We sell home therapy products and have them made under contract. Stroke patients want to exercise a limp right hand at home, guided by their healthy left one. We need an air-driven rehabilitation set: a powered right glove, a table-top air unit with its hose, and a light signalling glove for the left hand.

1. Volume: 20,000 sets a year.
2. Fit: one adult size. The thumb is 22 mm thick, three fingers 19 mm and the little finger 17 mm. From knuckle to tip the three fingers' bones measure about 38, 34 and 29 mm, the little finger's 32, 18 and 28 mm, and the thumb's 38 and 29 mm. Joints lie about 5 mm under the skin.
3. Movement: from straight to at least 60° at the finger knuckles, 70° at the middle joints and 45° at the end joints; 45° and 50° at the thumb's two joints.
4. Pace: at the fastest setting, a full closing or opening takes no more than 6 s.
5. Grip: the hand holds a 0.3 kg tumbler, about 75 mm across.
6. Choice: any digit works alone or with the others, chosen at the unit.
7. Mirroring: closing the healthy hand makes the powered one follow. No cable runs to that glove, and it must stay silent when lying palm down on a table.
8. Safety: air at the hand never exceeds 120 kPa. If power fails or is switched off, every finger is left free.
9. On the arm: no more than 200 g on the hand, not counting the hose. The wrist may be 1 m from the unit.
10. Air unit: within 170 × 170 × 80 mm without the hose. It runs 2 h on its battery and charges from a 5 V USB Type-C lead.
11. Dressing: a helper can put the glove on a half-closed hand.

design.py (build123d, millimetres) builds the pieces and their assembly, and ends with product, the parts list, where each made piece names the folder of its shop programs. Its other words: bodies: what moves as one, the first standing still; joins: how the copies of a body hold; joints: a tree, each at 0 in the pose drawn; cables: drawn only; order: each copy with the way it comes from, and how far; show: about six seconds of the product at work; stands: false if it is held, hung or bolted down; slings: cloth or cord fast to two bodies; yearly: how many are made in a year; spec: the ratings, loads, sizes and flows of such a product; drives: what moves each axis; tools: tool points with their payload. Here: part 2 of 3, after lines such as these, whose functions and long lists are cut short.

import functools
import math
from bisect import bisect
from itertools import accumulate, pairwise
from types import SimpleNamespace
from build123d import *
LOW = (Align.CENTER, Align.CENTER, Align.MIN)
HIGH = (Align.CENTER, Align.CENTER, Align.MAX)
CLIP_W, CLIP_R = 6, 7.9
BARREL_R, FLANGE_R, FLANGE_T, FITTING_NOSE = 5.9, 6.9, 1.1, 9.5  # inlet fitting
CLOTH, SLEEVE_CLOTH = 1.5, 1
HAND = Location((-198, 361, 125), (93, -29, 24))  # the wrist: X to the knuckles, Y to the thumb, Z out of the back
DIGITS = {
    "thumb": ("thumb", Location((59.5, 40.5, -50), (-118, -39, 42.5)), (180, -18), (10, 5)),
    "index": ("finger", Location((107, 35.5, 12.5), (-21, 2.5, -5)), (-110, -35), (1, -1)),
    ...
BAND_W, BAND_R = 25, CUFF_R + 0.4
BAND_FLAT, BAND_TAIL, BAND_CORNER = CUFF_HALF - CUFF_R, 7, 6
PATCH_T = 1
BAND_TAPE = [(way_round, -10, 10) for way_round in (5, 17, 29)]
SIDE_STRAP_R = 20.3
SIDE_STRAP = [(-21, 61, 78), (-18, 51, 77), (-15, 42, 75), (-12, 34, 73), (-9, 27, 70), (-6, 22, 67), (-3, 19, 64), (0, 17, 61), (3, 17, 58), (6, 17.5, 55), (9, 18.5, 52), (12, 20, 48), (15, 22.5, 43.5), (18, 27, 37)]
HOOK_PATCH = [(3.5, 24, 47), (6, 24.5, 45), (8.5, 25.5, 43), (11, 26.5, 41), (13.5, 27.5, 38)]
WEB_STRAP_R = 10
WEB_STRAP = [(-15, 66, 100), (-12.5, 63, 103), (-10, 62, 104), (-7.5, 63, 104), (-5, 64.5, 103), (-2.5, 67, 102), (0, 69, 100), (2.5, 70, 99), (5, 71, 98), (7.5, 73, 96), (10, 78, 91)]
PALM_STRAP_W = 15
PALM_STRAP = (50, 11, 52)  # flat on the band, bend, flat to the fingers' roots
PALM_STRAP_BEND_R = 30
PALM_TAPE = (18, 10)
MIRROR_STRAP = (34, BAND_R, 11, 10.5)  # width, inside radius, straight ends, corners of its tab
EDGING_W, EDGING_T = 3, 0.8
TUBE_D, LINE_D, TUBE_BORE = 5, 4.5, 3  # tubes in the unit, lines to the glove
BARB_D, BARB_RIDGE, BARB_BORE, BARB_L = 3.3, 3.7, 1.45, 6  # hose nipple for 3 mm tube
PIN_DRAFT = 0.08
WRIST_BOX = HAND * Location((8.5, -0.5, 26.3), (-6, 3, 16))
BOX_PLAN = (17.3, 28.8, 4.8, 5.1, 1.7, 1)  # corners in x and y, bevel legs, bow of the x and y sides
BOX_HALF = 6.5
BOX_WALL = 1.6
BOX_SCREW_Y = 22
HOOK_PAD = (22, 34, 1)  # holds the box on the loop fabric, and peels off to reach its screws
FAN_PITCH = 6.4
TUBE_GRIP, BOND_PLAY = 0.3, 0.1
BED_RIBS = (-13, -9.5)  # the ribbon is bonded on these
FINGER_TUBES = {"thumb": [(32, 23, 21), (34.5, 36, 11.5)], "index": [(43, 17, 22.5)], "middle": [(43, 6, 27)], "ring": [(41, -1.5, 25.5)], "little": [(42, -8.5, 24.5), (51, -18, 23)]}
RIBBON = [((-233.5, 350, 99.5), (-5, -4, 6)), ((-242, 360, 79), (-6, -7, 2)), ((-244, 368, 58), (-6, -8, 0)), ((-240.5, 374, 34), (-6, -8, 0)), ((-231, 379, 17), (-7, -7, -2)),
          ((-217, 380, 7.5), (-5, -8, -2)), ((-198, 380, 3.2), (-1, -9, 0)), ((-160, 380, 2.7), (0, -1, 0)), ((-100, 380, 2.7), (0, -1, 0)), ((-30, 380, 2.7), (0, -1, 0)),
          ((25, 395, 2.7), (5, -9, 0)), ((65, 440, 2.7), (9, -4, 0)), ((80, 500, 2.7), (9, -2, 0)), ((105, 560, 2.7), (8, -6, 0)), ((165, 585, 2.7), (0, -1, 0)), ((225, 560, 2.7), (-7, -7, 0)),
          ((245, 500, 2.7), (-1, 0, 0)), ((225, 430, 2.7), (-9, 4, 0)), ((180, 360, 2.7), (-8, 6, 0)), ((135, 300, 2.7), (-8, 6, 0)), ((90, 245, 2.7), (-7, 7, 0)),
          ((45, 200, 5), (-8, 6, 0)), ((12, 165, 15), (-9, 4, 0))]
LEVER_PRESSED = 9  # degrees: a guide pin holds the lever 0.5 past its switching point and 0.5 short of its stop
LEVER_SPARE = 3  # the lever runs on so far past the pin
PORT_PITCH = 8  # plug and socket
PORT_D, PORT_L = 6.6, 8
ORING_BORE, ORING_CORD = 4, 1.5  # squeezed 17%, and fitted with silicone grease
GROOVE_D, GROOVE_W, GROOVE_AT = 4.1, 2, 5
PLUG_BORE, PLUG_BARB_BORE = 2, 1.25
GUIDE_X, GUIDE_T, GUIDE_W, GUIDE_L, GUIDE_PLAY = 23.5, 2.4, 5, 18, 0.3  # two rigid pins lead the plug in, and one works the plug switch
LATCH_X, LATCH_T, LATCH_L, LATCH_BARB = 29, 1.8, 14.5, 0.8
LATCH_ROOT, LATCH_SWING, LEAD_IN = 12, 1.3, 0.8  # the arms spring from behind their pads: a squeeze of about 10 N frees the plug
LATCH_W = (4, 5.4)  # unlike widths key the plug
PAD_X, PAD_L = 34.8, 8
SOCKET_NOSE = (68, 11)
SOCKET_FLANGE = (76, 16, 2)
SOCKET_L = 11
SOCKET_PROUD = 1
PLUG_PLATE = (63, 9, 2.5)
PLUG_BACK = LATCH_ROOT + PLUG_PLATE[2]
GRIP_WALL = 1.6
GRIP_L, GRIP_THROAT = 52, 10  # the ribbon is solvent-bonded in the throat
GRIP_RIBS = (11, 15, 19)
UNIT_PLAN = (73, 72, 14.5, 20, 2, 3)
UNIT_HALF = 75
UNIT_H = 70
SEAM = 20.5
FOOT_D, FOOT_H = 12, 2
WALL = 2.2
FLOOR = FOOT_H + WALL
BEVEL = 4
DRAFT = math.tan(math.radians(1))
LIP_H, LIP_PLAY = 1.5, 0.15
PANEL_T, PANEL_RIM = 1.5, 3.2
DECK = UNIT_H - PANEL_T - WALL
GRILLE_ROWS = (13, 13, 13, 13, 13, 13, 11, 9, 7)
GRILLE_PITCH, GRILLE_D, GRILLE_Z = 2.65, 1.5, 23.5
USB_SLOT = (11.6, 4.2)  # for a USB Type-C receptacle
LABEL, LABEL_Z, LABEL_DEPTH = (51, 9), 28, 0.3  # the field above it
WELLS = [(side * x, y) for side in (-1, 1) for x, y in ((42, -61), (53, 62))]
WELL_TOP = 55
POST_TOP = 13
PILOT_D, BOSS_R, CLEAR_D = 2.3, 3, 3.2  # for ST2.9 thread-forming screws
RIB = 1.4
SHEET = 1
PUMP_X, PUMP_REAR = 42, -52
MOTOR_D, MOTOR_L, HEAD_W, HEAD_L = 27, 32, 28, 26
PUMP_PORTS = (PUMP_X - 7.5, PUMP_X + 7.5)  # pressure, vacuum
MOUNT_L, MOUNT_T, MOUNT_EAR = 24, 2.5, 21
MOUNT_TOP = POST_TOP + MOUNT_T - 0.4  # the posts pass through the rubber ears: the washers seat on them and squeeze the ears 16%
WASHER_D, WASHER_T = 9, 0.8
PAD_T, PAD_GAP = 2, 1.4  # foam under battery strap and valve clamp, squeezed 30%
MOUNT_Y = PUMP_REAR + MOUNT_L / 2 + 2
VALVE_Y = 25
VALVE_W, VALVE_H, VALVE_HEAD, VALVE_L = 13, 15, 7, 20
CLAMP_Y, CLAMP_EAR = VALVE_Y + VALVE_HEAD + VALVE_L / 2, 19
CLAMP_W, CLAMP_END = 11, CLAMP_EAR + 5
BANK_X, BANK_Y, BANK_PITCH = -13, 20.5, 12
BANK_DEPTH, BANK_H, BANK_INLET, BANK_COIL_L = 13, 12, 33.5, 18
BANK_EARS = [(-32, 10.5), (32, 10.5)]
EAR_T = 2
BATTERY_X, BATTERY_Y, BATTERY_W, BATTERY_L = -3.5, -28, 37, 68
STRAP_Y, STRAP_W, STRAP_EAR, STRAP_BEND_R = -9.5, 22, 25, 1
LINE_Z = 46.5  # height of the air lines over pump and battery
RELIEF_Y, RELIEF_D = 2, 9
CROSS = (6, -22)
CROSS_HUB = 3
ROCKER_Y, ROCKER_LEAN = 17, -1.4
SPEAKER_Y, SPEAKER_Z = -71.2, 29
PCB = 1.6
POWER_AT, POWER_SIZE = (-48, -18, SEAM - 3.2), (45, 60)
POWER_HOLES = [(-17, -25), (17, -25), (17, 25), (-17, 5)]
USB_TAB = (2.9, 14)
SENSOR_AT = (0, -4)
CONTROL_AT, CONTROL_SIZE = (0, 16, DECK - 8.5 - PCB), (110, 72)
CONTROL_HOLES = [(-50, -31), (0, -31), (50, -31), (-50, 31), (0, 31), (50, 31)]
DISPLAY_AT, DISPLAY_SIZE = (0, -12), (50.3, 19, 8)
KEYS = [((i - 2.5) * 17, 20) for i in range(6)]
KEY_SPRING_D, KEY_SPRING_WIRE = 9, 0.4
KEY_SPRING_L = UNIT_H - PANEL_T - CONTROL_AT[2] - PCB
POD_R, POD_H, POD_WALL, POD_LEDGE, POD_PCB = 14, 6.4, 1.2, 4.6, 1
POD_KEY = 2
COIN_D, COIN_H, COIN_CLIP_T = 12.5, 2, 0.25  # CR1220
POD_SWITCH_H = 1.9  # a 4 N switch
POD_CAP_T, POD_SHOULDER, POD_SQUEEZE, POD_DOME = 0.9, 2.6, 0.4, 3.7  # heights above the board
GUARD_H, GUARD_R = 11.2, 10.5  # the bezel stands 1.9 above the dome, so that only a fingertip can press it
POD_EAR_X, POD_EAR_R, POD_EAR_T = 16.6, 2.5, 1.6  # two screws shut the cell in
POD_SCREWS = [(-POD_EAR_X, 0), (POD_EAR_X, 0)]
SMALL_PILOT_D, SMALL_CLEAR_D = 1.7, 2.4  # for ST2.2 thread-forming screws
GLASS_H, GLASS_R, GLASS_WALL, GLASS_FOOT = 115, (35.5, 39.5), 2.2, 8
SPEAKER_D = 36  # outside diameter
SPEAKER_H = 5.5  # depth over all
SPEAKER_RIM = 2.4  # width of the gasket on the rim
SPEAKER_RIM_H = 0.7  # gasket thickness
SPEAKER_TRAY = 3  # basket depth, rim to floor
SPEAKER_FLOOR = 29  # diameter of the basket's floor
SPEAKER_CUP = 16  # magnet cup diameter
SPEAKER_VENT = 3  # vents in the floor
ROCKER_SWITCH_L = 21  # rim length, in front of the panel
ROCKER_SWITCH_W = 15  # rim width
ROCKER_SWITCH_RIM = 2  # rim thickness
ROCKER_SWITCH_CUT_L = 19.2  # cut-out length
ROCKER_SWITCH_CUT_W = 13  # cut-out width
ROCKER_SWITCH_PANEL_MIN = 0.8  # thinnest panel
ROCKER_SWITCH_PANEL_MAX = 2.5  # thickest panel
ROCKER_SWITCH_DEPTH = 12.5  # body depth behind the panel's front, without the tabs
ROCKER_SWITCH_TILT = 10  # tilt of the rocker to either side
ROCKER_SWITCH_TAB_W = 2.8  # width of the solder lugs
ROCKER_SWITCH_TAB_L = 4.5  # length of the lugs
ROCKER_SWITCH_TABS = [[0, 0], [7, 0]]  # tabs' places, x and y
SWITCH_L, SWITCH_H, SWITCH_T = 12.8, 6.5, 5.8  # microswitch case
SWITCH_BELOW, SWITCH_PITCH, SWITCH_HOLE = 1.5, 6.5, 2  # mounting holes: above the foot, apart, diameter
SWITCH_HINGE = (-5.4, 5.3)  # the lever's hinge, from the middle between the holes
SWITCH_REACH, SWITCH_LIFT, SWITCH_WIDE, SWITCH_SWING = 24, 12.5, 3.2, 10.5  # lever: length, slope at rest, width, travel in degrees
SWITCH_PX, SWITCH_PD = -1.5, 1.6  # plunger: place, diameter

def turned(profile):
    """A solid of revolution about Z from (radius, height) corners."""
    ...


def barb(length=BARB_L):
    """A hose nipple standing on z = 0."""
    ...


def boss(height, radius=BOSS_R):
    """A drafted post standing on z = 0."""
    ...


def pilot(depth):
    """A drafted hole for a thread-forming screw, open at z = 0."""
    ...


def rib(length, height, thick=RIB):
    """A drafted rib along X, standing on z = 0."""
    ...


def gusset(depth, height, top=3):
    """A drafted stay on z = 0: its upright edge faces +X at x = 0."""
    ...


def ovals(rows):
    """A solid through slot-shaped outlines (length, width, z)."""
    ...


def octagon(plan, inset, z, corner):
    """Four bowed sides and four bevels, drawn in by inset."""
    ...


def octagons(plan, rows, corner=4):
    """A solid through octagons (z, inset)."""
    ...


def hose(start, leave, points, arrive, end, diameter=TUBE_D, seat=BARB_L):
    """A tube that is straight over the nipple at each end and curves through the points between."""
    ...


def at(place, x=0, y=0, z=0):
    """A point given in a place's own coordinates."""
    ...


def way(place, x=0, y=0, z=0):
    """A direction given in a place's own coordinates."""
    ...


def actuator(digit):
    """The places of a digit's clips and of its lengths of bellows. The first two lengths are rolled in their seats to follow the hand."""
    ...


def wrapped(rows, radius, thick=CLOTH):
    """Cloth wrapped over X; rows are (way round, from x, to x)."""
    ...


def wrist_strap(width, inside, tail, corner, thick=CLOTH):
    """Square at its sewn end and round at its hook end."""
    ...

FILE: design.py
def make_wrist_band():
    return wrist_strap(BAND_W, BAND_R, BAND_TAIL, BAND_CORNER)


def make_mirror_strap():
    return wrist_strap(*MIRROR_STRAP)


def strap_edging(width, inside, tail, corner):
    """Binding tape that is sewn all round the edge of a wrist strap."""
    with BuildPart() as edging:
        add(wrist_strap(width, inside + CLOTH, tail, corner, EDGING_T))
        with Locations((EDGING_W, 0, 0)):
            add(wrist_strap(width - 2 * EDGING_W, inside, tail - EDGING_W, corner - EDGING_W, 3 * CLOTH), mode=Mode.SUBTRACT)
    return edging.part


def make_strap_edging():
    return strap_edging(*MIRROR_STRAP)


def make_band_edging():
    return strap_edging(BAND_W, BAND_R, BAND_TAIL, BAND_CORNER)


def make_band_tape():
    return wrapped(BAND_TAPE, BAND_R - PATCH_T, PATCH_T)


def make_palm_tape():
    with BuildPart() as tape:
        Box(*PALM_TAPE, PATCH_T, align=LOW)
    return tape.part


def make_side_strap():
    return wrapped(SIDE_STRAP, SIDE_STRAP_R)


def make_hook_patch():
    return wrapped(HOOK_PATCH, SIDE_STRAP_R - PATCH_T, PATCH_T)


def make_tab_facing():
    """Backs the stitches of the hook patch on the outside of the strap."""
    return wrapped(HOOK_PATCH, SIDE_STRAP_R + CLOTH, PATCH_T)


def make_web_strap():
    return wrapped(WEB_STRAP, WEB_STRAP_R)


def make_palm_strap():
    first, bend, second = PALM_STRAP
    knee = Pos(first, 0, CLOTH + PALM_STRAP_BEND_R) * Rot(0, -bend, 0) * Pos(0, 0, -CLOTH - PALM_STRAP_BEND_R)
    with BuildPart() as strap:
        with BuildSketch():
            with Locations((first, 0)):
                SlotOverall(2 * first, PALM_STRAP_W)
                Rectangle(first, PALM_STRAP_W, align=(Align.MIN, Align.CENTER), mode=Mode.SUBTRACT)
        extrude(amount=CLOTH)
        revolve(strap.faces().sort_by(Axis.X)[-1], Axis((first, 0, CLOTH + PALM_STRAP_BEND_R), (0, -1, 0)), bend)
        with Locations(knee):
            Box(second, PALM_STRAP_W, CLOTH, align=(Align.MIN, Align.CENTER, Align.MIN))
    return strap.part


# ================================================================ wrist box, hose and plug
def lanes(pitch):
    """The five lines' places side by side, thumb first."""
    return [(2 - k) * pitch for k in range(5)]


def box_notches():
    """Five notches in front and one slot behind, which grip the lines."""
    with BuildPart() as notches:
        with BuildSketch(Plane.YZ):
            with Locations(*[(y, 0) for y in lanes(FAN_PITCH)]):
                Circle((LINE_D - TUBE_GRIP) / 2)
        extrude(amount=BOX_PLAN[0] + 3)
        with BuildSketch(Plane.YZ):
            SlotOverall(5 * LINE_D, LINE_D - TUBE_GRIP)
        extrude(amount=-BOX_PLAN[0] - 3)
    return notches.part


def box_half(bevel):
    """Base or lid of the wrist box, open toward -Z."""
    lean = BOX_HALF * DRAFT
    with BuildPart() as half:
        add(octagons(BOX_PLAN, [(0, 0), (BOX_HALF - bevel, lean), (BOX_HALF, lean + bevel)], 2.5))
        add(octagons(BOX_PLAN, [(-1, BOX_WALL), (BOX_HALF - BOX_WALL, BOX_WALL + lean)], 2.5), mode=Mode.SUBTRACT)
        add(box_notches(), mode=Mode.SUBTRACT)
    return half.part


BOX_SEAT = 3.2  # the screw heads' depth under the split
BOX_SCREWS = [(0, -BOX_SCREW_Y), (0, BOX_SCREW_Y)]


def make_wrist_box_lid():
    with BuildPart() as lid:
        add(box_half(1.2))
        with Locations(*[(x, y, BOX_HALF - BOX_WALL) for x, y in BOX_SCREWS]):
            add(boss(BOX_HALF - BOX_WALL + BOX_SEAT - BOX_WALL, 2.2).rotate(Axis.X, 180))
        with Locations(*[(x, y, BOX_HALF - BOX_WALL + 0.2) for x, y in BOX_SCREWS]):
            Cylinder(SMALL_PILOT_D / 2, BOX_HALF + BOX_SEAT, align=HIGH, mode=Mode.SUBTRACT)
    return lid.part


def make_wrist_box_base():
    with BuildPart() as base:
        add(box_half(0.8))
        with Locations(*[Location((x, 0, BOX_HALF - BOX_WALL), (180, 0, 90)) for x in BED_RIBS]):
            add(rib(6 * LINE_D, BOX_HALF - BOX_WALL - (LINE_D + BOND_PLAY) / 2, 1.2))
        with Locations(*[(x, y, 0) for x, y in BOX_SCREWS]):
            add(turned([(0, 0.6), (3.5, 0.6), (3.6, BOX_HALF - 1), (0, BOX_HALF - 1)]))
            add(turned([(0, 0), (2.5, 0), (2.3, BOX_SEAT - BOX_WALL), (0, BOX_SEAT - BOX_WALL)]), mode=Mode.SUBTRACT)  # locates the lid's boss
            add(turned([(0, 0), (SMALL_CLEAR_D / 2, 0), (SMALL_CLEAR_D / 2, BOX_SEAT), (2.3, BOX_SEAT), (2.4, BOX_HALF), (0, BOX_HALF)]), mode=Mode.SUBTRACT)
    return base.part


def make_hook_pad():
    with BuildPart() as pad:
        Box(*HOOK_PAD, align=HIGH)
    return pad.part


SOCKET = Location((0, UNIT_HALF + SOCKET_PROUD, SEAM), (-90, 0, 0))  # its face; Z out of the unit
FLANGE_AT = -SOCKET_PROUD - WALL - 1.35  # its ends bear on the bowed wall


def make_hose_socket():
    (length, width), (wide, high, thick) = SOCKET_NOSE, SOCKET_FLANGE
    with BuildPart() as socket:
        add(ovals([(length - 1, width - 1, 0), (length - 0.2, width - 0.2, -0.4), (length, width, FLANGE_AT)]))
        add(ovals([(length, width - 2, FLANGE_AT), (length - 0.3, width - 2.3, -SOCKET_L)]))
        with BuildSketch(Plane.XY.offset(FLANGE_AT)):
            RectangleRounded(wide, high, 2)
        extrude(amount=-thick)
        with Locations(*[(x, 0, 0) for x in lanes(PORT_PITCH)]):
            add(barb().moved(Location((0, 0, -SOCKET_L), (180, 0, 0))))
            add(turned([(0, 0), (PORT_D / 2 + 0.4, 0), (PORT_D / 2 + 0.04, -0.8), (PORT_D / 2 - 0.04, -PORT_L - 0.6), (BARB_BORE / 2, -PORT_L - 1.2), (BARB_BORE / 2 - PIN_DRAFT, -SOCKET_L - BARB_L),
                        (0, -SOCKET_L - BARB_L)]), mode=Mode.SUBTRACT)
        for side, latch in zip((1, -1), LATCH_W):
            add([latch_slot(side, latch), guide_slot(side)], mode=Mode.SUBTRACT)
    return socket.part


def socket_slot(x, length, width):
    """A drafted slot through the socket, with its lead-in."""
    rows = ((0, 2 * LEAD_IN), (-LEAD_IN, 0.25), (-SOCKET_L, 0))
    return Solid.make_loft([Wire.make_rect(length + grow, width + grow).moved(Pos(x, 0, z)) for z, grow in rows], ruled=True)


def latch_slot(side, latch, wall=0.0):
    """The slot in which a latch bends inward, plus a wall."""
    return socket_slot(side * (LATCH_X + (0.1 - LATCH_SWING) / 2), LATCH_T + LATCH_SWING + 0.1 + 2 * wall, latch + 0.3 + 2 * wall)


def guide_slot(side, wall=0.0):
    """The slot of a guide pin, plus a wall."""
    return socket_slot(side * GUIDE_X, GUIDE_T + GUIDE_PLAY + 2 * wall, GUIDE_W + GUIDE_PLAY + 2 * wall)


def make_hose_plug():
    length, width, thick = PLUG_PLATE
    spigot, floor = PORT_D / 2 - 0.1, -GROOVE_AT - GROOVE_W / 2
    inner, outer, catch = LATCH_X - LATCH_T / 2, LATCH_X + LATCH_T / 2, -SOCKET_L - 0.15
    with BuildPart() as plug:
        with BuildSketch(Plane.XZ), Locations((0, LATCH_ROOT)):  # the back plate, which is bonded in the grip
            Rectangle(length + 2, thick, align=(Align.CENTER, Align.MIN))
        extrude(amount=width, both=True, taper=0.6)
        add(ovals([(length, width, 0), (length, width, 2 * PLUG_BACK)]), mode=Mode.INTERSECT)
        with BuildSketch(Plane.XZ):  # the face plate, whose ends stop the latches from being squeezed too far
            Rectangle(2 * inner - LATCH_SWING - 0.1, thick, align=(Align.CENTER, Align.MIN))
        extrude(amount=width / 2 - 0.5, both=True, taper=0.6)
        with Locations((0, 0, 1)):  # web between the barrels
            Box(2 * GUIDE_X, GRIP_WALL, LATCH_ROOT, align=LOW)
        with Locations(*[(x, 0, 0) for x in lanes(PORT_PITCH)]):
            add(turned([(0, LATCH_ROOT + 1), (PLUG_BORE / 2 + 1.3, LATCH_ROOT + 1), (PLUG_BORE / 2 + 1.3, 1), (spigot, 1), (spigot, floor + GROOVE_W), (GROOVE_D / 2, floor + GROOVE_W), (GROOVE_D / 2, floor), (spigot, floor),
                        (spigot, 0.7 - PORT_L), (spigot - 0.7, -PORT_L), (0, -PORT_L)]))
            add(barb(BARB_L + 0.5).moved(Pos(0, 0, PLUG_BACK - 0.5)))
            add(turned([(0, -PORT_L), (PLUG_BORE / 2, -PORT_L), (PLUG_BORE / 2 - 2 * PIN_DRAFT, LATCH_ROOT - 1), (PLUG_BARB_BORE / 2, LATCH_ROOT), (PLUG_BARB_BORE / 2, PLUG_BACK + BARB_L), (0, PLUG_BACK + BARB_L)]), mode=Mode.SUBTRACT)
        for side, latch in zip((1, -1), LATCH_W):
            stem = [(outer, PAD_L / 2 - 1), (PAD_X - 1.8, PAD_L / 2 - 1)]
            pad = [*stem, (PAD_X - 1.8, 0.5), *((PAD_X - 0.4 * (k % 2), 0.5 + (PAD_L - 1) * k / 6) for k in range(7)), (PAD_X - 1.8, PAD_L - 0.5), *((x, PAD_L - z) for x, z in stem[::-1])]
            with BuildSketch(Plane.XZ):  # a 30 degree ramp to go in, and a square catch that holds the 21 N of air on the five spigots
                corners = [(inner, LATCH_ROOT + 1), (inner, LEAD_IN - LATCH_L), (inner + 0.4, -LATCH_L), (outer - 0.7, -LATCH_L), (outer + LATCH_BARB, catch - 0.6), (outer + LATCH_BARB, catch), (outer, catch), *pad, (outer, LATCH_ROOT + 1)]
                Polygon(*[(side * x, z) for x, z in corners[::side]], align=None)
            extrude(amount=latch / 2, both=True)
        chamfer(plug.faces().group_by(Axis.Z)[0].edges().filter_by(Axis.X), LEAD_IN - 0.1)
        with BuildSketch(Plane.XZ):  # the guide pins, which both plates hold
            with Locations((-GUIDE_X, -GUIDE_L), (GUIDE_X, -GUIDE_L)):
                Rectangle(GUIDE_T, GUIDE_L + LATCH_ROOT + 1, align=(Align.CENTER, Align.MIN))
            fillet(vertices().group_by(Axis.Y)[0], GUIDE_T / 2 - 0.1)
        extrude(amount=GUIDE_W / 2, both=True)
    return plug.part


def grip_body(wall=0.0):
    """The plug's grip, less a wall."""
    length, width, _ = PLUG_PLATE
    rows = [(length + 0.5, width + 0.5, 0), (length + BOND_PLAY, width + BOND_PLAY, LATCH_ROOT), (length, width, PLUG_BACK + BARB_L),
            (5 * LINE_D + 0.8, LINE_D + 3 * BOND_PLAY, GRIP_L - GRIP_THROAT), (5 * LINE_D + BOND_PLAY, LINE_D + BOND_PLAY, GRIP_L)]
    return ovals([(a + 2 * (GRIP_WALL - wall), b + 2 * (GRIP_WALL - wall), z) for a, b, z in rows])


def pad_notches():
    """The notches in the grip's sides through which the latches' pads stand out."""
    return rib(2 * PAD_X + 2, PAD_L + 0.5, max(LATCH_W) + 0.6)


def make_plug_grip():
    length, width = (size + 2 * GRIP_WALL for size in PLUG_PLATE[:2])
    with BuildPart() as grip:
        add(grip_body())
        for z in GRIP_RIBS:  # for the fingers that pull it out
            add(ovals([(length + grow, width + grow, z + rise) for grow, rise in ((-1, -1.4), (1.8, -0.4), (1.8, 0.4), (-1, 1.4))]))
        add([grip_body(GRIP_WALL), pad_notches()], mode=Mode.SUBTRACT)
    return grip.part


@functools.cache
def ribbon_stations():
    """Close places along the ribbon, each with the unit vector across it."""
    box_rear = -BOX_PLAN[0] - 5
    rows = [(at(WRIST_BOX, box_rear), way(WRIST_BOX, y=1)), *((Vector(p), Vector(a)) for p, a in RIBBON), (at(SOCKET, z=GRIP_L + 3), way(SOCKET, -1))]
    middle = Edge.make_spline([p for p, _ in rows], [way(WRIST_BOX, -1), way(SOCKET, z=-1)], scale=False)
    run = [0, *accumulate((b[0] - a[0]).length for a, b in zip(rows, rows[1:]))]
    stations = []
    for s in [a + (b - a) * part for a, b in zip(run, run[1:]) for part in (0, 0.5)] + [run[-1]]:
        k = min(bisect(run, s), len(run) - 1)
        part = (s - run[k - 1]) / (run[k] - run[k - 1])
        across, ahead = rows[k - 1][1].normalized() * (1 - part) + rows[k][1].normalized() * part, middle.tangent_at(s / run[-1])
        stations.append((middle.position_at(s / run[-1]), (across - ahead * across.dot(ahead)).normalized()))
    return stations

def air_line(digit):
    """One of the ribbon's five tubes, from the bellows through the wrist box to the plug; they are parted at both ends."""
    lane, root = lanes(1)[list(DIGITS).index(digit)], actuator(digit)[0][0]
    points = [at(HAND, *p) for p in FINGER_TUBES[digit][::-1]]
    points += [at(WRIST_BOX, x, lane * pitch) for x, pitch in ((BOX_PLAN[0] + 3, FAN_PITCH), (BOX_PLAN[0] - 3, FAN_PITCH), (0, (FAN_PITCH + LINE_D) / 2), (3 - BOX_PLAN[0], LINE_D))]
    points += [middle + across * (lane * LINE_D) for middle, across in ribbon_stations()]
    points += [at(SOCKET, -lane * LINE_D, 0, z) for z in (GRIP_L - GRIP_THROAT / 2, GRIP_L - GRIP_THROAT)]
    return hose(at(root, CLIP_W / 2 - FITTING_NOSE), way(root, -1), points, way(SOCKET, z=-1), at(SOCKET, -lane * PORT_PITCH, 0, PLUG_BACK), LINE_D)


def make_thumb_line():
    return air_line("thumb")


def make_index_line():
    return air_line("index")


def make_middle_line():
    return air_line("middle")


def make_ring_line():
    return air_line("ring")


def make_little_line():
    return air_line("little")


# ================================================================ air unit: shells
ROCKER = Location((UNIT_HALF - 0.05, ROCKER_Y, SEAM), (0, 90, -90)) * Rot(0, ROCKER_LEAN, 0)
LEVER = Location((*SWITCH_HINGE, SWITCH_T / 2), (0, 0, -LEVER_PRESSED))
LEVER_TOUCH = at(LEVER * Rot(0, 0, SWITCH_LIFT), SWITCH_REACH - LEVER_SPARE, 0.15)
PLUG_SWITCH = Location((-GUIDE_X - LEVER_TOUCH.X, at(SOCKET, z=-GUIDE_L).Y - LEVER_TOUCH.Y, SEAM - SWITCH_T / 2))
POWER_POSTS = [(POWER_AT[0] + x, POWER_AT[1] + y) for x, y in POWER_HOLES]
CONTROL_POSTS = [(CONTROL_AT[0] + x, CONTROL_AT[1] + y) for x, y in CONTROL_HOLES]
MOUNT_POSTS = [(PUMP_X + s * MOUNT_EAR, MOUNT_Y) for s in (-1, 1)]
STRAP_POSTS = [(BATTERY_X + s * STRAP_EAR, STRAP_Y) for s in (-1, 1)]
BANK_POSTS = [(BANK_X + x, BANK_Y + y) for x, y in BANK_EARS]
CLAMP_POSTS = [(PUMP_X + s * CLAMP_EAR, CLAMP_Y) for s in (-1, 1)]
VALVE_FLOOR, VALVE_TOP = SEAM - VALVE_H / 2, SEAM + VALVE_H / 2
CLAMP_Z = VALVE_TOP + PAD_GAP
PILOT_L = 11


def base_body(wall=0.0):
    """The dark base's outside, less a wall."""
    lean = (SEAM - FOOT_H - BEVEL) * DRAFT
    return octagons(UNIT_PLAN, [(FOOT_H + wall, lean + BEVEL + wall * 0.4), (FOOT_H + BEVEL + wall * 0.4, lean + wall), (SEAM, wall)])


def shell_body(wall=0.0):
    """The blue shell's outside, less a wall; its rim is rounded."""
    lean = (UNIT_H - SEAM) * DRAFT
    if wall:
        return octagons(UNIT_PLAN, [(SEAM, wall), (UNIT_H - PANEL_T - wall, lean + wall)])
    return octagons(UNIT_PLAN, [(SEAM, 0), (UNIT_H - 1.8, lean), (UNIT_H - 0.9, lean + 0.25), (UNIT_H - 0.25, lean + 0.9), (UNIT_H, lean + 1.7)])


@functools.cache
def seam_openings(side):
    """Charging slot, rocker cut-out and hose socket hole all lie on the seam: their halves in the shell (side 1) or the base (-1)."""
    reach = WALL + 1.2
    half, high = ROCKER_SWITCH_CUT_L / 2 + (0.25 if side > 0 else 0), ROCKER_SWITCH_CUT_W / 2  # the rocker snaps into the base, and the shell comes down past its wedges
    slots = ((Plane.YZ.offset(-UNIT_HALF), USB_SLOT), (Plane.XZ.offset(-UNIT_HALF), [size + 0.2 for size in SOCKET_NOSE]))
    with BuildPart() as openings:
        for wall, (wide, tall) in slots:
            with BuildSketch(wall):
                with Locations((0, SEAM)):
                    SlotOverall(wide, tall)
                    Rectangle(wide, high, align=(Align.CENTER, Align.MAX if side > 0 else Align.MIN))
        with BuildSketch(Plane.YZ.offset(UNIT_HALF)):
            with Locations((ROCKER_Y, SEAM)):
                Polygon(*[(-half, high), (half, high), (half + 0.3, -high), (-half - 0.3, -high)][::-1], rotation=0 if side > 0 else 180, align=None)
        extrude(amount=reach, both=True)
    return openings.part


def well(wall=0.0):
    """A screw well that rises from the base's floor to the shell's boss, less a wall."""
    return turned([(0, FOOT_H + (0 if wall else 1)), (5.4 - wall, FOOT_H + (0 if wall else 1)), (4.7 - wall, WELL_TOP - wall * 1.25), (0, WELL_TOP - wall * 1.25)])


def post_core(wall=0.0):
    """The hollow in a tall post, from below, plus a wall."""
    top = CLAMP_Z - PILOT_L - 1.6 + wall
    return turned([(0, 0), (1.8 + wall, 0), (1.5 + wall, top), (0, top)])


def usb_pocket():
    """Room in the wall for the power board's tongue, which brings the receptacle's mouth out to the wall's face."""
    edge = POWER_AT[0] - POWER_SIZE[0] / 2 - USB_TAB[0] - 0.3
    return Solid.make_loft([Wire.make_rect(4 + grow, USB_TAB[1] + 0.6 + grow).moved(Pos(edge + 2, 0, z)) for z, grow in ((POWER_AT[2] - 1.5, 0), (SEAM + LIP_H + 1, 0.2))], ruled=True)


def make_base():
    posts = [(POST_TOP, STRAP_POSTS + BANK_POSTS), (MOUNT_TOP, MOUNT_POSTS), (POWER_AT[2], POWER_POSTS), (CLAMP_Z, CLAMP_POSTS)]
    flange_back = at(SOCKET, z=FLANGE_AT - SOCKET_FLANGE[2]).Y
    with BuildPart() as base:
        add(base_body())
        add(octagons(UNIT_PLAN, [(SEAM, WALL / 2 + LIP_PLAY), (SEAM + LIP_H, WALL / 2 + LIP_PLAY + 0.1)]))
        add(base_body(WALL), mode=Mode.SUBTRACT)
        add(octagons(UNIT_PLAN, [(SEAM, WALL), (SEAM + LIP_H + 1, WALL - 0.05)]), mode=Mode.SUBTRACT)
        add(seam_openings(-1), mode=Mode.SUBTRACT)
        with Locations(*WELLS):
            add(well())
            add(well(1.6), mode=Mode.SUBTRACT)
            Cylinder(CLEAR_D / 2, WELL_TOP, align=LOW, mode=Mode.SUBTRACT)
        add(usb_pocket(), mode=Mode.SUBTRACT)
        with Locations(*[Location((x, y, FLOOR), (0, 0, turn)) for x, y in MOUNT_POSTS for turn in (0, 90)]):  # seats of the pump's ears
            add(rib(WASHER_D + 1, POST_TOP - FLOOR))
        for top, places in posts:
            with Locations(*[(x, y, FLOOR) for x, y in places]):
                add(boss(top - FLOOR))
            with Locations(*[(x, y, top) for x, y in places]):
                add(pilot(min(top - FLOOR + 0.5, PILOT_L)), mode=Mode.SUBTRACT)
        with Locations(*[(x, y, 0) for x, y in CLAMP_POSTS]):
            add(post_core(), mode=Mode.SUBTRACT)
        with Locations(*[(BATTERY_X, BATTERY_Y + s * (BATTERY_L / 2 + RIB / 2 + 0.2), FLOOR) for s in (-1, 1)]):  # end stops of the battery
            add(rib(BATTERY_W - 8, 6))
        with Locations(*[Location((BATTERY_X + x, BATTERY_Y + s * (BATTERY_L / 2 + 1), FLOOR), (0, 0, -90 * s)) for x in (-10, 0, 10) for s in (-1, 1)]):
            add(gusset(4.5, 5.5, 1))
        with Locations((BANK_X, BANK_Y - 3, FLOOR)):  # bed of the valve bank
            add(rib(4 * BANK_PITCH, POST_TOP - FLOOR))
        with Locations(*[(PUMP_X, CLAMP_Y + s * 6, FLOOR) for s in (-1, 1)]):  # cradle of the direction valves
            add(rib(PUMP_PORTS[1] - PUMP_PORTS[0] + VALVE_W, VALVE_FLOOR - FLOOR))
        with Locations(Location((PUMP_X, CLAMP_Y, FLOOR), (0, 0, 90))):
            add(rib(VALVE_L - 4, VALVE_FLOOR + 4 - FLOOR))
        with Locations(*[Location((s * (SOCKET_FLANGE[0] / 2 - 1.5), flange_back - 0.15, FLOOR), (0, 0, 90)) for s in (-1, 1)]):  # stays behind the socket's flange
            add(gusset(10, SEAM + 5 - FLOOR))
        with Locations((0, SPEAKER_Y + SPEAKER_RIM_H + 0.5 + RIB / 2 + 0.15, FLOOR)):  # seat of the speaker
            add(rib(SPEAKER_D + 6, SPEAKER_Z - FLOOR))
        with Locations(Location((0, SPEAKER_Y + 2, SPEAKER_Z), (90, 0, 0))):
            Cylinder(SPEAKER_D / 2 - 2.4, 3, mode=Mode.SUBTRACT)
        with Locations(*[(PLUG_SWITCH.position.X + s * SWITCH_PITCH / 2, PLUG_SWITCH.position.Y, FLOOR) for s in (-1, 1)]):  # posts of the plug switch
            add(boss(SEAM - SWITCH_T / 2 - FLOOR, 1.7))
            Cylinder(SWITCH_HOLE / 2 - 0.03, SEAM + 2 - FLOOR, align=LOW)
    return base.part


def grille():
    """The speaker holes in the front wall, as x and z."""
    return [((k - (count - 1) / 2) * GRILLE_PITCH, GRILLE_Z + row * GRILLE_PITCH) for row, count in enumerate(GRILLE_ROWS) for k in range(count)]


def label_field(depth):
    """The shallow field in the left wall, which follows the wall's bow."""
    (wide, high), lean = LABEL, (UNIT_H - 1.8 - SEAM) * DRAFT
    with BuildPart() as field:
        with BuildSketch(Plane.YZ.offset(-UNIT_HALF)):
            with Locations((0, LABEL_Z)):
                RectangleRounded(wide, high, 1)
        extrude(amount=WALL, both=True)
        add(octagons(UNIT_PLAN, [(SEAM, depth), (UNIT_H - 1.8, lean + depth)]), mode=Mode.SUBTRACT)
    return field.part


def make_upper_shell():
    with BuildPart() as shell:
        add(shell_body())
        add(label_field(LABEL_DEPTH), mode=Mode.SUBTRACT)
        add(shell_body(WALL), mode=Mode.SUBTRACT)
        add(octagons(UNIT_PLAN, [(SEAM - 1, WALL / 2 - 0.05), (SEAM + LIP_H + 0.2, WALL / 2 + 0.05)]), mode=Mode.SUBTRACT)
        add(octagons(UNIT_PLAN, [(UNIT_H - PANEL_T, PANEL_RIM), (UNIT_H + 1, PANEL_RIM - 0.1)]), mode=Mode.SUBTRACT)
        add(seam_openings(1), mode=Mode.SUBTRACT)
        for low, places in ((WELL_TOP, WELLS), (CONTROL_AT[2] + PCB, CONTROL_POSTS)):
            with Locations(*[(x, y, DECK) for x, y in places]):
                add(boss(DECK - low).rotate(Axis.X, 180))
            with Locations(*[(x, y, low) for x, y in places]):
                add(pilot(DECK - low + 0.5).rotate(Axis.X, 180), mode=Mode.SUBTRACT)
        with BuildSketch(Plane.XY.offset(DECK)):  # window for the digits, holes for the touch springs
            with Locations(CONTROL_AT[:2]):
                with Locations(DISPLAY_AT):
                    RectangleRounded(DISPLAY_SIZE[0] + 1.5, DISPLAY_SIZE[1] + 1.5, 1)
                with Locations(*KEYS):
                    Circle(KEY_SPRING_D / 2 + 0.25)
        extrude(amount=WALL, mode=Mode.SUBTRACT)
        with BuildSketch(Plane.XZ.offset(UNIT_HALF)):
            with Locations(*grille()):
                Circle(GRILLE_D / 2)
        extrude(amount=-2 * WALL, mode=Mode.SUBTRACT)
    return shell.part


def make_top_panel():
    with BuildPart() as panel:
        extrude(Face(octagon(UNIT_PLAN, PANEL_RIM + 0.25, 0, 5)), PANEL_T, dir=(0, 0, 1))
    return panel.part


# ================================================================ air unit: pump, valves, battery
def make_pump_motor():
    """Along +Z from its rear end."""
    with BuildPart() as motor:
        Cylinder(MOTOR_D / 2, MOTOR_L, align=LOW)
        chamfer(motor.edges().group_by(Axis.Z)[0], 0.8)
        Cylinder(3.2, 1.8, align=HIGH)
        with Locations((-9, 0, 0), (9, 0, 0)):
            Box(0.5, 2.4, 3, align=HIGH)
    return motor.part


def make_pump_head():
    with BuildPart() as head:
        with BuildSketch():
            RectangleRounded(HEAD_W, HEAD_W, 7)
        extrude(amount=HEAD_L)
        for z in (HEAD_L - 11, HEAD_L - 6):  # joints of crankcase, diaphragm plate and valve plate
            with BuildSketch(Plane.XY.offset(z)):
                RectangleRounded(HEAD_W + 1, HEAD_W + 1, 7)
                RectangleRounded(HEAD_W - 1, HEAD_W - 1, 6.5, mode=Mode.SUBTRACT)
            extrude(amount=0.6, mode=Mode.SUBTRACT)
        with Locations((0, 0, HEAD_L)):
            with GridLocations(18, 18, 2, 2):
                Cylinder(1.9, 1.2, align=LOW)
        with Locations(*[(x - PUMP_X, 0, HEAD_L) for x in PUMP_PORTS]):
            add(barb())
            Cylinder(1, 2 * BARB_L, mode=Mode.SUBTRACT)
    return head.part


def make_pump_sleeve():
    """The rubber mount: a ring round the motor with two ears, its axis along Y."""
    ear = POST_TOP - SEAM
    with BuildPart() as mount:
        with BuildSketch(Plane.XZ):
            Circle(MOTOR_D / 2 + MOUNT_T)
        extrude(amount=MOUNT_L / 2, both=True)
        with BuildSketch(Plane.XY.offset(ear)):
            RectangleRounded(2 * MOUNT_EAR + WASHER_D + 2, MOUNT_L - 8, 4)
            with Locations((-MOUNT_EAR, 0), (MOUNT_EAR, 0)):
                Circle(BOSS_R + 0.1, mode=Mode.SUBTRACT)
        extrude(amount=MOUNT_T)
        with BuildSketch(Plane.XZ):
            Circle(MOTOR_D / 2 - 0.35)
        extrude(amount=MOUNT_L, both=True, mode=Mode.SUBTRACT)
    return mount.part


def solenoid(width, height, length):
    """A coil in its steel yoke, along +Z, with the vent nipple on its end."""
    with BuildPart() as coil:
        Box(width, height, length, align=LOW)
        with Locations((0, 0, 1.2)):
            Box(width, height - 2.4, length - 2.4, align=LOW, mode=Mode.SUBTRACT)
        Cylinder(min(width, height - 2.4) / 2 - 0.3, length, align=LOW)
        with Locations((0, 0, length)):
            Cylinder(1.5, 3, align=LOW)
            Cylinder(0.7, 6, mode=Mode.SUBTRACT)
    return coil.part


def make_direction_valve_coil():
    return solenoid(VALVE_W, VALVE_H, VALVE_L)


def make_direction_valve_head():
    """Pump port along -Z, working port along -Y; the passage is that of the switched valve."""
    with BuildPart() as head:
        with BuildSketch():
            RectangleRounded(VALVE_W, VALVE_H, 3)
        extrude(amount=VALVE_HEAD)
        for place in (Location((0, 0, 0), (180, 0, 0)), Location((0, -VALVE_H / 2, VALVE_HEAD / 2), (90, 0, 0))):
            with Locations(place):
                add(barb())
        with Locations((0, 0, VALVE_HEAD / 2 + 1)):
            Cylinder(1, VALVE_H, align=HIGH, mode=Mode.SUBTRACT)
        with Locations(Location((0, 0.5, VALVE_HEAD / 2), (90, 0, 0))):
            Cylinder(0.9, VALVE_H, align=LOW, mode=Mode.SUBTRACT)
    return head.part


def make_bank_manifold():
    """The five-valve bank's body; the passages are those of the switched valves."""
    left, right, gallery = -2.5 * BANK_PITCH, BANK_INLET + 4, SEAM - POST_TOP
    with BuildPart() as manifold:
        with Locations(((left + right) / 2, 0, 0)):
            Box(right - left, BANK_DEPTH, BANK_H, align=LOW)
        with BuildSketch():
            with Locations(*[(x, y - 3) for x, y in BANK_EARS]):
                SlotOverall(14, 8, rotation=90)
            with Locations(*BANK_EARS):
                Circle(CLEAR_D / 2, mode=Mode.SUBTRACT)
        extrude(amount=EAR_T)
        for place in [Location((x, BANK_DEPTH / 2, gallery), (-90, 0, 0)) for x in lanes(BANK_PITCH)] + [Location((BANK_INLET, 0, BANK_H))]:
            with Locations(place):
                add(barb())
                Cylinder(0.9, 2 * BARB_L, mode=Mode.SUBTRACT)
        with Locations(Location(((left + right) / 2, 0, gallery), (0, 90, 0))):
            Cylinder(2, right - left - 4, mode=Mode.SUBTRACT)
    return manifold.part


def make_bank_coil():
    return solenoid(BANK_PITCH - 1, BANK_DEPTH, BANK_COIL_L)


def make_relief_valve():
    """In line along Y, with its spring cap toward +Z."""
    with BuildPart() as relief:
        Box(RELIEF_D, RELIEF_D, RELIEF_D - 2)
        fillet(relief.edges().filter_by(Axis.Z), 2)
        Cylinder(RELIEF_D / 2 - 0.8, 7, align=LOW)
        with Locations((0, 0, 7)):
            Cylinder(0.8, 3, mode=Mode.SUBTRACT)
        for side in (1, -1):
            with Locations(Location((0, side * RELIEF_D / 2, 0), (-side * 90, 0, 0))):
                add(barb())
        Cylinder(1, RELIEF_D + 2 * BARB_L, rotation=(90, 0, 0), mode=Mode.SUBTRACT)
    return relief.part


def make_hose_cross():
    with BuildPart() as cross:
        Box(2 * CROSS_HUB, 2 * CROSS_HUB, TUBE_D)
        for turn in (0, 90, 180, 270):
            with Locations(Rot(0, 0, turn) * Location((CROSS_HUB, 0, 0), (0, 90, 0))):
                add(barb())
        for turn, radius in (((90, 0, 0), 1), ((0, 90, 0), 0.95)):
            Cylinder(radius, 2 * (CROSS_HUB + BARB_L), rotation=turn, mode=Mode.SUBTRACT)
    return cross.part


SENSOR = Location((POWER_AT[0] + SENSOR_AT[0], POWER_AT[1] + SENSOR_AT[1], POWER_AT[2] + PCB))
SENSOR_BODY = (8.5, 8.5, 4)


def make_pressure_sensor():
    with BuildPart() as sensor:
        Box(*SENSOR_BODY, align=LOW)
        with Locations((0, 0, SENSOR_BODY[2])):
            add(barb())
            Cylinder(0.6, BARB_L, align=LOW, mode=Mode.SUBTRACT)
    return sensor.part


def make_pump_tube():
    with BuildPart() as tube:
        with BuildSketch():
            Circle(TUBE_D / 2)
            Circle(TUBE_BORE / 2, mode=Mode.SUBTRACT)
        extrude(amount=VALVE_Y - PUMP_REAR - MOTOR_L - HEAD_L)
    return tube.part


def make_valve_tube():
    """From a direction valve's working port over to its relief valve."""
    return hose((0, VALVE_Y + VALVE_HEAD / 2, VALVE_TOP), (0, 0, 1), [], (0, -1, 0), (0, RELIEF_Y + RELIEF_D / 2, LINE_Z))


def make_pressure_tube():
    x, y = CROSS
    return hose((PUMP_PORTS[0], RELIEF_Y - RELIEF_D / 2, LINE_Z), (0, -1, 0), [], (-1, 0, 0), (x + CROSS_HUB, y, LINE_Z))


def make_vacuum_tube():
    x, y = CROSS
    return hose((PUMP_PORTS[1], RELIEF_Y - RELIEF_D / 2, LINE_Z), (0, -1, 0), [(PUMP_X, y - 10, LINE_Z), (x + 16, y - 22, LINE_Z), (x + 4, y - 18, LINE_Z)], (0, 1, 0), (x, y - CROSS_HUB, LINE_Z))


def make_bank_tube():
    x, y = CROSS
    return hose((x, y + CROSS_HUB, LINE_Z), (0, 1, 0), [(x + 8, BANK_Y - 14, LINE_Z)], (0, 0, -1), (BANK_X + BANK_INLET, BANK_Y, POST_TOP + BANK_H))


def make_sensor_tube():
    x, y = CROSS
    return hose((x - CROSS_HUB, y, LINE_Z), (-1, 0, 0), [(SENSOR.position.X + 18, y, LINE_Z - 0.5)], (0, 0, -1), at(SENSOR, z=SENSOR_BODY[2]))


def outlet_tube(digit):
    """From a finger valve to the hose socket."""
    lane = lanes(1)[list(DIGITS).index(digit)]
    return hose((BANK_X - lane * BANK_PITCH, BANK_Y + BANK_DEPTH / 2, SEAM), (0, 1, 0), [], (0, 1, 0), at(SOCKET, -lane * PORT_PITCH, 0, -SOCKET_L))


def make_thumb_tube():
    return outlet_tube("thumb")


def make_index_tube():
    return outlet_tube("index")


def make_middle_tube():
    return outlet_tube("middle")


def make_ring_tube():
    return outlet_tube("ring")


def make_little_tube():
    return outlet_tube("little")


def make_battery():
    """Four 18650 cells, two by two, in a shrink sleeve."""
    with BuildPart() as pack:
        with BuildSketch(Plane.XZ):
            RectangleRounded(BATTERY_W, BATTERY_W, BATTERY_W / 4)
        extrude(amount=BATTERY_L / 2, both=True)
        fillet(pack.faces().filter_by(Axis.Y).edges(), 1)
    return pack.part


STRAP_HALF = BATTERY_W / 2 + 0.3
STRAP_RISE = FLOOR + BATTERY_W + PAD_GAP - POST_TOP
STRAP_END = STRAP_EAR + 4.5


def make_battery_strap():
    outer, top = STRAP_HALF + SHEET, STRAP_RISE + SHEET
    with BuildPart() as strap:
        with BuildSketch(Plane.XZ) as section:
            Polygon((0, STRAP_RISE), (STRAP_HALF, STRAP_RISE), (STRAP_HALF, 0), (STRAP_END, 0), (STRAP_END, SHEET), (outer, SHEET), (outer, top), (0, top), align=None)
            for corners, radius in ((((STRAP_HALF, STRAP_RISE), (outer, SHEET)), STRAP_BEND_R), (((outer, top), (STRAP_HALF, 0)), STRAP_BEND_R + SHEET)):
                fillet([v for v in section.vertices() if any(math.dist((v.X, v.Y), c) < 0.01 for c in corners)], radius)
            mirror(about=Plane.YZ)
        extrude(amount=STRAP_W / 2, both=True)
        with Locations((-STRAP_EAR, 0), (STRAP_EAR, 0)):
            Cylinder(CLEAR_D / 2, 4 * SHEET, mode=Mode.SUBTRACT)
    return strap.part


def make_valve_clamp():
    with BuildPart() as clamp:
        with BuildSketch():
            RectangleRounded(2 * CLAMP_END, CLAMP_W, 2)
            with Locations((-CLAMP_EAR, 0), (CLAMP_EAR, 0)):
                Circle(CLEAR_D / 2, mode=Mode.SUBTRACT)
        extrude(amount=SHEET)
    return clamp.part


def make_battery_pad():
    with BuildPart() as pad:
        Box(BATTERY_W - 10, STRAP_W - 2, PAD_T, align=HIGH)
    return pad.part


def make_valve_pad():
    with BuildPart() as pad:
        Box(PUMP_PORTS[1] - PUMP_PORTS[0] + VALVE_W, CLAMP_W - 1, PAD_T, align=HIGH)
    return pad.part


# ================================================================ boards and electrics
def make_power_board():
    with BuildPart() as board:
        with BuildSketch():
            RectangleRounded(*POWER_SIZE, 2)
            with Locations((-POWER_SIZE[0] / 2, -POWER_AT[1])):
                Rectangle(2 * USB_TAB[0], USB_TAB[1])
            with Locations(*POWER_HOLES):
                Circle(CLEAR_D / 2, mode=Mode.SUBTRACT)
        extrude(amount=PCB)
    return board.part


def make_control_board():
    with BuildPart() as board:
        with BuildSketch():
            RectangleRounded(*CONTROL_SIZE, 2)
            with Locations(*CONTROL_HOLES):
                Circle(CLEAR_D / 2, mode=Mode.SUBTRACT)
        extrude(amount=PCB)
    return board.part


def make_display():
    with BuildPart() as display:
        Box(*DISPLAY_SIZE, align=LOW)
        with BuildSketch(Plane.XY.offset(DISPLAY_SIZE[2])):  # seven segments to a digit
            with GridLocations(12.7, 0, 4, 1):
                with GridLocations(0, 6.4, 1, 3):
                    SlotOverall(5, 1.2)
                with GridLocations(6.4, 6.4, 2, 2):
                    SlotOverall(5, 1.2, rotation=90)
        extrude(amount=-0.2, mode=Mode.SUBTRACT)
    return display.part


def make_touch_spring():
    with BuildPart() as spring:
        with BuildSketch():
            Circle(KEY_SPRING_D / 2)
            Circle(KEY_SPRING_D / 2 - KEY_SPRING_WIRE, mode=Mode.SUBTRACT)
        extrude(amount=KEY_SPRING_L)
    return spring.part


POD_BOARD_R = POD_R - POD_WALL - 0.15


def make_pod_case():
    inside = POD_R - POD_WALL
    with BuildPart() as case:
        add(turned([(0, 0), (POD_R - 0.8, 0), (POD_R - 0.15, 0.6), (POD_R, POD_H), (0, POD_H)]))
        for x, y in POD_SCREWS:
            add(ovals([(POD_EAR_R * 4 - taper, 2 * POD_EAR_R - taper, z) for taper, z in ((0.2, 0), (0, POD_H))]).moved(Pos(x - math.copysign(POD_EAR_R, x), y, 0)))
        add(turned([(0, POD_H), (inside + 0.3, POD_H), (inside, POD_H - 0.4), (inside, POD_LEDGE), (inside - 0.7, POD_LEDGE), (inside - 0.8, POD_WALL), (0, POD_WALL)]), mode=Mode.SUBTRACT)
        with Locations(*[(x, y, POD_H) for x, y in POD_SCREWS]):
            Cylinder(SMALL_PILOT_D / 2, POD_H - 0.8, align=HIGH, mode=Mode.SUBTRACT)
        with Locations((0, 0.5 - inside, POD_WALL)):  # key for the board
            add(rib(POD_KEY, POD_LEDGE + POD_PCB - POD_WALL - 0.2, 1.6))
    return case.part


def make_pod_bezel():
    """Clamps the cap on the board, and guards its dome."""
    inside, seat = POD_R - POD_WALL, POD_LEDGE + POD_PCB + POD_SHOULDER - POD_SQUEEZE
    with BuildPart() as bezel:
        with BuildSketch(Plane.XY.offset(POD_H)):
            SlotOverall(2 * (POD_EAR_X + POD_EAR_R), 2 * POD_EAR_R)
            Circle(inside + 0.5, mode=Mode.SUBTRACT)
            with Locations(*POD_SCREWS):
                Circle(SMALL_CLEAR_D / 2, mode=Mode.SUBTRACT)
        extrude(amount=POD_EAR_T)
        add(turned([(inside + 0.3, POD_H), (POD_R, POD_H), (POD_R - 0.05, seat + 0.8), (inside, GUARD_H - 0.3), (inside - 0.4, GUARD_H), (GUARD_R + 1.1, GUARD_H), (GUARD_R + 0.7, GUARD_H - 0.3),
                    (GUARD_R, seat + 0.8), (GUARD_R + 0.8, seat), (inside, seat), (inside, POD_H + 0.3)]))
    return bezel.part


def make_pod_board():
    with BuildPart() as board:
        with BuildSketch():
            Circle(POD_BOARD_R)
            with Locations((0, -POD_BOARD_R)):
                RectangleRounded(POD_KEY + 0.3, 3, 0.5, mode=Mode.SUBTRACT)
        extrude(amount=POD_PCB)
    return board.part


def make_coin_cell():
    with BuildPart() as cell:
        Cylinder(COIN_D / 2, COIN_H, align=HIGH)
        chamfer(cell.edges().group_by(Axis.Z)[-1], 0.5)
    return cell.part


def make_cell_clip():
    """A bridge of spring strip under the board; its middle is bent in and presses the cell on its pad."""
    side, deep = COIN_D / 2 + 0.1, COIN_H + 0.6
    face = [(0, 0.2 - COIN_H), (2, 0.2 - COIN_H), (4.5, -deep), (side, -deep), (side, 0), (side + 3, 0)]
    back = [(side + 3, -COIN_CLIP_T), (side + COIN_CLIP_T, -COIN_CLIP_T), (side + COIN_CLIP_T, -deep - COIN_CLIP_T), *((x, z - COIN_CLIP_T) for x, z in face[2::-1])]
    with BuildPart() as clip:
        with BuildSketch(Plane.XZ):
            Polygon(*(face + back)[::-1], align=None)
            mirror(about=Plane.YZ)
        extrude(amount=4, both=True)
    return clip.part


def make_pod_cap():
    """A soft diaphragm on the board: its rim holds the board down, and a fingertip presses its pip on the switch when the hand closes."""
    rim, pip, under = POD_R - POD_WALL - 0.05, POD_SWITCH_H + 0.3, POD_DOME - POD_CAP_T
    with BuildPart() as cap:
        add(turned([(0, pip), (1.5, pip), (2, under), (rim - 4, under - 0.5), (rim - 1.3, POD_SHOULDER - POD_CAP_T), (rim - 1.1, 0), (rim, 0), (rim - 0.05, POD_SHOULDER), (rim - 2, POD_SHOULDER),
                    (rim - 4, POD_DOME - 0.5), (2, POD_DOME), (0, POD_DOME)]))
    return cap.part


def make_tumbler():
    foot, lip = GLASS_R
    with BuildPart() as glass:
        add(turned([(0, 0), (foot - 2, 0), (foot, 2), (lip, GLASS_H), (lip - GLASS_WALL, GLASS_H), (foot - GLASS_WALL + 0.4, GLASS_FOOT + 2), (foot - GLASS_WALL - 2, GLASS_FOOT), (0, GLASS_FOOT)]))
        fillet(glass.edges().group_by(Axis.Z)[-1], 0.9)
    return glass.part


# ================================================================ standard parts
@functools.cache
def tapping_screw(d, length):
    """Pan-head thread-forming screw."""
    head, high = 1.9 * d, 0.83 * d
    with BuildPart() as screw:
        add(turned([(0, -length), (0.1 * d, -length), (d / 2, 0.8 * d - length), (d / 2, 0), (head / 2, 0), (head / 2, 0.58 * high), (0.62 * d, high), (0, high)]))
        with Locations((0, 0, high)):
            Box(d, 0.2 * d, high, mode=Mode.SUBTRACT)
            Box(0.2 * d, d, high, mode=Mode.SUBTRACT)
    return screw.part


def make_screw():
    return tapping_screw(2.9, 9.5)


def make_box_screw():
    return tapping_screw(2.2, 6.5)


def make_washer():
    with BuildPart() as washer:
        Cylinder(WASHER_D / 2, WASHER_T, align=LOW)
        Cylinder(CLEAR_D / 2, WASHER_T, align=LOW, mode=Mode.SUBTRACT)
    return washer.part


def make_o_ring():
    with BuildPart() as ring:
        Torus((ORING_BORE + ORING_CORD) / 2, ORING_CORD / 2)
    return ring.part


def make_foot():
    with BuildPart() as foot:
        Cylinder(FOOT_D / 2, FOOT_H, align=HIGH)
        fillet(foot.edges().group_by(Axis.Z)[0], 0.9)
    return foot.part


def make_speaker_basket():
    a, b, g = SPEAKER_D / 2 - SPEAKER_RIM - 0.8, SPEAKER_FLOOR / 2, -SPEAKER_RIM_H
    with BuildPart() as basket:
        with BuildSketch(Plane.XZ):  # 0.5 mm sheet, pressed to a tray with a flat rim
            with BuildLine():
                Polyline((0, -SPEAKER_TRAY), (b, -SPEAKER_TRAY), (a, g), (SPEAKER_D / 2, g), (SPEAKER_D / 2, g - 0.5), (a + 0.5, g - 0.5), (b + 0.4, -SPEAKER_TRAY - 0.5), (0, -SPEAKER_TRAY - 0.5), close=True)
            make_face()
        revolve(axis=Axis.Z)
        with PolarLocations((SPEAKER_CUP + SPEAKER_FLOOR) / 4, 6):
            Cylinder(SPEAKER_VENT / 2, 100, mode=Mode.SUBTRACT)
        with Locations((0, 0, -SPEAKER_H)):
            Cylinder(SPEAKER_CUP / 2, SPEAKER_H - SPEAKER_TRAY, align=(Align.CENTER, Align.CENTER, Align.MIN))  # the magnet in its cup
        fillet(basket.edges().group_by(Axis.Z)[0], 0.5)
    return basket.part


def make_speaker_cone():
    a, g, c = SPEAKER_D / 2 - SPEAKER_RIM, -SPEAKER_RIM_H, SPEAKER_CUP * 0.36
    roll, low = 0.07 * SPEAKER_D, -SPEAKER_TRAY + 0.6
    with BuildPart() as cone:
        with BuildSketch(Plane.XZ):  # rim, roll, cone and dome: one curve drawn twice, 0.25 mm apart
            with BuildLine():
                for up in (0, 0.25):
                    Line((a - 0.02, g + up), (a - 0.8, g + up))
                    ThreePointArc((a - 0.8, g + up), (a - 0.8 - roll / 2, g + up + 0.1 * roll), (a - 0.8 - roll, g + up))
                    Line((a - 0.8 - roll, g + up), (c, low + up))
                    ThreePointArc((c, low + up), (c / 2, low + up + 0.19 * c), (0, low + up + 0.25 * c))
                Line((a - 0.02, g), (a - 0.02, g + 0.25))
                Line((0, low + 0.25 * c), (0, low + 0.25 * c + 0.25))
            make_face()
        revolve(axis=Axis.Z)
    return cone.part


def make_speaker_gasket():
    with BuildPart() as gasket:
        Cylinder(SPEAKER_D / 2, SPEAKER_RIM_H, align=(Align.CENTER, Align.CENTER, Align.MAX))
        Cylinder(SPEAKER_D / 2 - SPEAKER_RIM, SPEAKER_RIM_H, align=(Align.CENTER, Align.CENTER, Align.MAX), mode=Mode.SUBTRACT)
    return gasket.part

def make_speaker_terminals():
    wide = (SPEAKER_FLOOR - SPEAKER_CUP) / 2 - 0.6
    with BuildPart() as terminals:
        with Locations((0, -(SPEAKER_FLOOR + SPEAKER_CUP) / 4, -SPEAKER_TRAY - 0.5)):
            Box(SPEAKER_CUP * 0.38, wide, 0.6, align=(Align.CENTER, Align.CENTER, Align.MAX))
        with Locations((-SPEAKER_CUP * 0.1, -(SPEAKER_FLOOR + SPEAKER_CUP) / 4, -SPEAKER_TRAY - 1.1), (SPEAKER_CUP * 0.1, -(SPEAKER_FLOOR + SPEAKER_CUP) / 4, -SPEAKER_TRAY - 1.1)):
            Cylinder(min(wide, SPEAKER_CUP * 0.2) * 0.4, 0.2, align=(Align.CENTER, Align.CENTER, Align.MAX))  # solder
    return terminals.part


def make_rocker_switch_housing():
    with BuildPart() as housing:
        with Locations((0, 0, ROCKER_SWITCH_RIM / 2)):
            Box(ROCKER_SWITCH_L, ROCKER_SWITCH_W, ROCKER_SWITCH_RIM)
        fillet(housing.edges().filter_by(Axis.Z), 1)
        chamfer(housing.faces().sort_by(Axis.Z)[-1].edges(), 0.5)
        with Locations((0, 0, -ROCKER_SWITCH_DEPTH / 2)):
            Box(ROCKER_SWITCH_CUT_L - 0.3, ROCKER_SWITCH_CUT_W - 0.3, ROCKER_SWITCH_DEPTH)
        with BuildSketch(Plane.XZ):  # snap wedges at both ends; their slopes take every panel thickness
            end = ROCKER_SWITCH_CUT_L / 2 - 0.2
            Polygon((end, -ROCKER_SWITCH_PANEL_MIN), (end + 0.75, -ROCKER_SWITCH_PANEL_MAX - 0.4), (end, -ROCKER_SWITCH_DEPTH * 0.65), align=None)
            mirror(about=Plane.YZ)
        extrude(amount=ROCKER_SWITCH_CUT_W * 0.22, both=True)
        with Locations((0, 0, -2.5 - ROCKER_SWITCH_L / 10)):  # well for the rocker
            Box(ROCKER_SWITCH_CUT_L - 2.3, ROCKER_SWITCH_CUT_W - 1.7, ROCKER_SWITCH_L, align=(Align.CENTER, Align.CENTER, Align.MIN), mode=Mode.SUBTRACT)
        with Locations(Location((0, 0, ROCKER_SWITCH_RIM / 2), (90, 0, 0))):
            Cylinder(0.65, ROCKER_SWITCH_CUT_W - 0.8, mode=Mode.SUBTRACT)  # the rocker's pivots snap in here
        with Locations(*[(x, y, -ROCKER_SWITCH_DEPTH - ROCKER_SWITCH_TAB_L / 2) for x, y in ROCKER_SWITCH_TABS]):
            Box(0.8, ROCKER_SWITCH_TAB_W, ROCKER_SWITCH_TAB_L)
        with Locations(*[Location((x, y, -ROCKER_SWITCH_DEPTH - ROCKER_SWITCH_TAB_L * 0.6), (0, 90, 0)) for x, y in ROCKER_SWITCH_TABS]):
            Cylinder(ROCKER_SWITCH_TAB_W / 7, 2, mode=Mode.SUBTRACT)
    return housing.part


def make_rocker_switch_rocker():
    r, slope = ROCKER_SWITCH_CUT_L / 2 - 1.3, math.tan(math.radians(ROCKER_SWITCH_TILT))
    top = ROCKER_SWITCH_RIM / 2 + 0.3  # height of the V's bottom above the pivot
    with BuildPart() as level:
        with BuildSketch(Plane.XZ):
            Circle(r)
            Polygon((0, top), (r, top + r * slope), (r, -2), (-r, -2), (-r, top + r * slope), align=None, mode=Mode.INTERSECT)
        extrude(amount=ROCKER_SWITCH_CUT_W / 2 - 1, both=True)
        with Locations(Location((0, 0, 0), (90, 0, 0))):
            Cylinder(0.6, ROCKER_SWITCH_CUT_W - 0.9)
        with BuildSketch(Plane(Location((0.55 * r, 0, top + 0.55 * r * slope), (0, -ROCKER_SWITCH_TILT, 0)))):
            Rectangle(r * 0.4, 0.6)  # I: on
        extrude(amount=-0.2, mode=Mode.SUBTRACT)
        with BuildSketch(Plane(Location((-0.55 * r, 0, top + 0.55 * r * slope), (0, ROCKER_SWITCH_TILT, 0)))):
            Circle(r * 0.2)  # O: off
            Circle(r * 0.2 - 0.5, mode=Mode.SUBTRACT)
        extrude(amount=-0.2, mode=Mode.SUBTRACT)
    with BuildPart() as rocker:
        with Locations(Location((0, 0, ROCKER_SWITCH_RIM / 2), (0, -ROCKER_SWITCH_TILT, 0))):
            add(level.part)
    return rocker.part


def make_switch_case():
    top = SWITCH_H - SWITCH_BELOW
    with BuildPart() as case:
        with Locations((0, top - SWITCH_H / 2, SWITCH_T / 2)):
            Box(SWITCH_L, SWITCH_H, SWITCH_T)
        chamfer(case.edges().filter_by(Axis.Z), 0.4)
        with Locations((-SWITCH_PITCH / 2, 0, SWITCH_T / 2), (SWITCH_PITCH / 2, 0, SWITCH_T / 2)):
            Cylinder(SWITCH_HOLE / 2, SWITCH_T, mode=Mode.SUBTRACT)
        with Locations((SWITCH_PX, top - 1.4, SWITCH_T / 2)):
            Box(SWITCH_PD + 0.9, 2.8, SWITCH_PD + 0.1, mode=Mode.SUBTRACT)  # the plunger's guide
        with Locations((*SWITCH_HINGE, SWITCH_T / 2)):
            Cylinder(0.65, SWITCH_WIDE + 0.2, mode=Mode.SUBTRACT)  # groove for the lever's hinge
        with BuildSketch(Plane.XY.offset(SWITCH_T - 1.2)):
            with Locations((0, top - SWITCH_H / 2)):
                Rectangle(SWITCH_L, SWITCH_H)
                Rectangle(SWITCH_L - 0.4, SWITCH_H - 0.4, mode=Mode.SUBTRACT)
        extrude(amount=0.15, mode=Mode.SUBTRACT)  # joint of case and cover
    return case.part
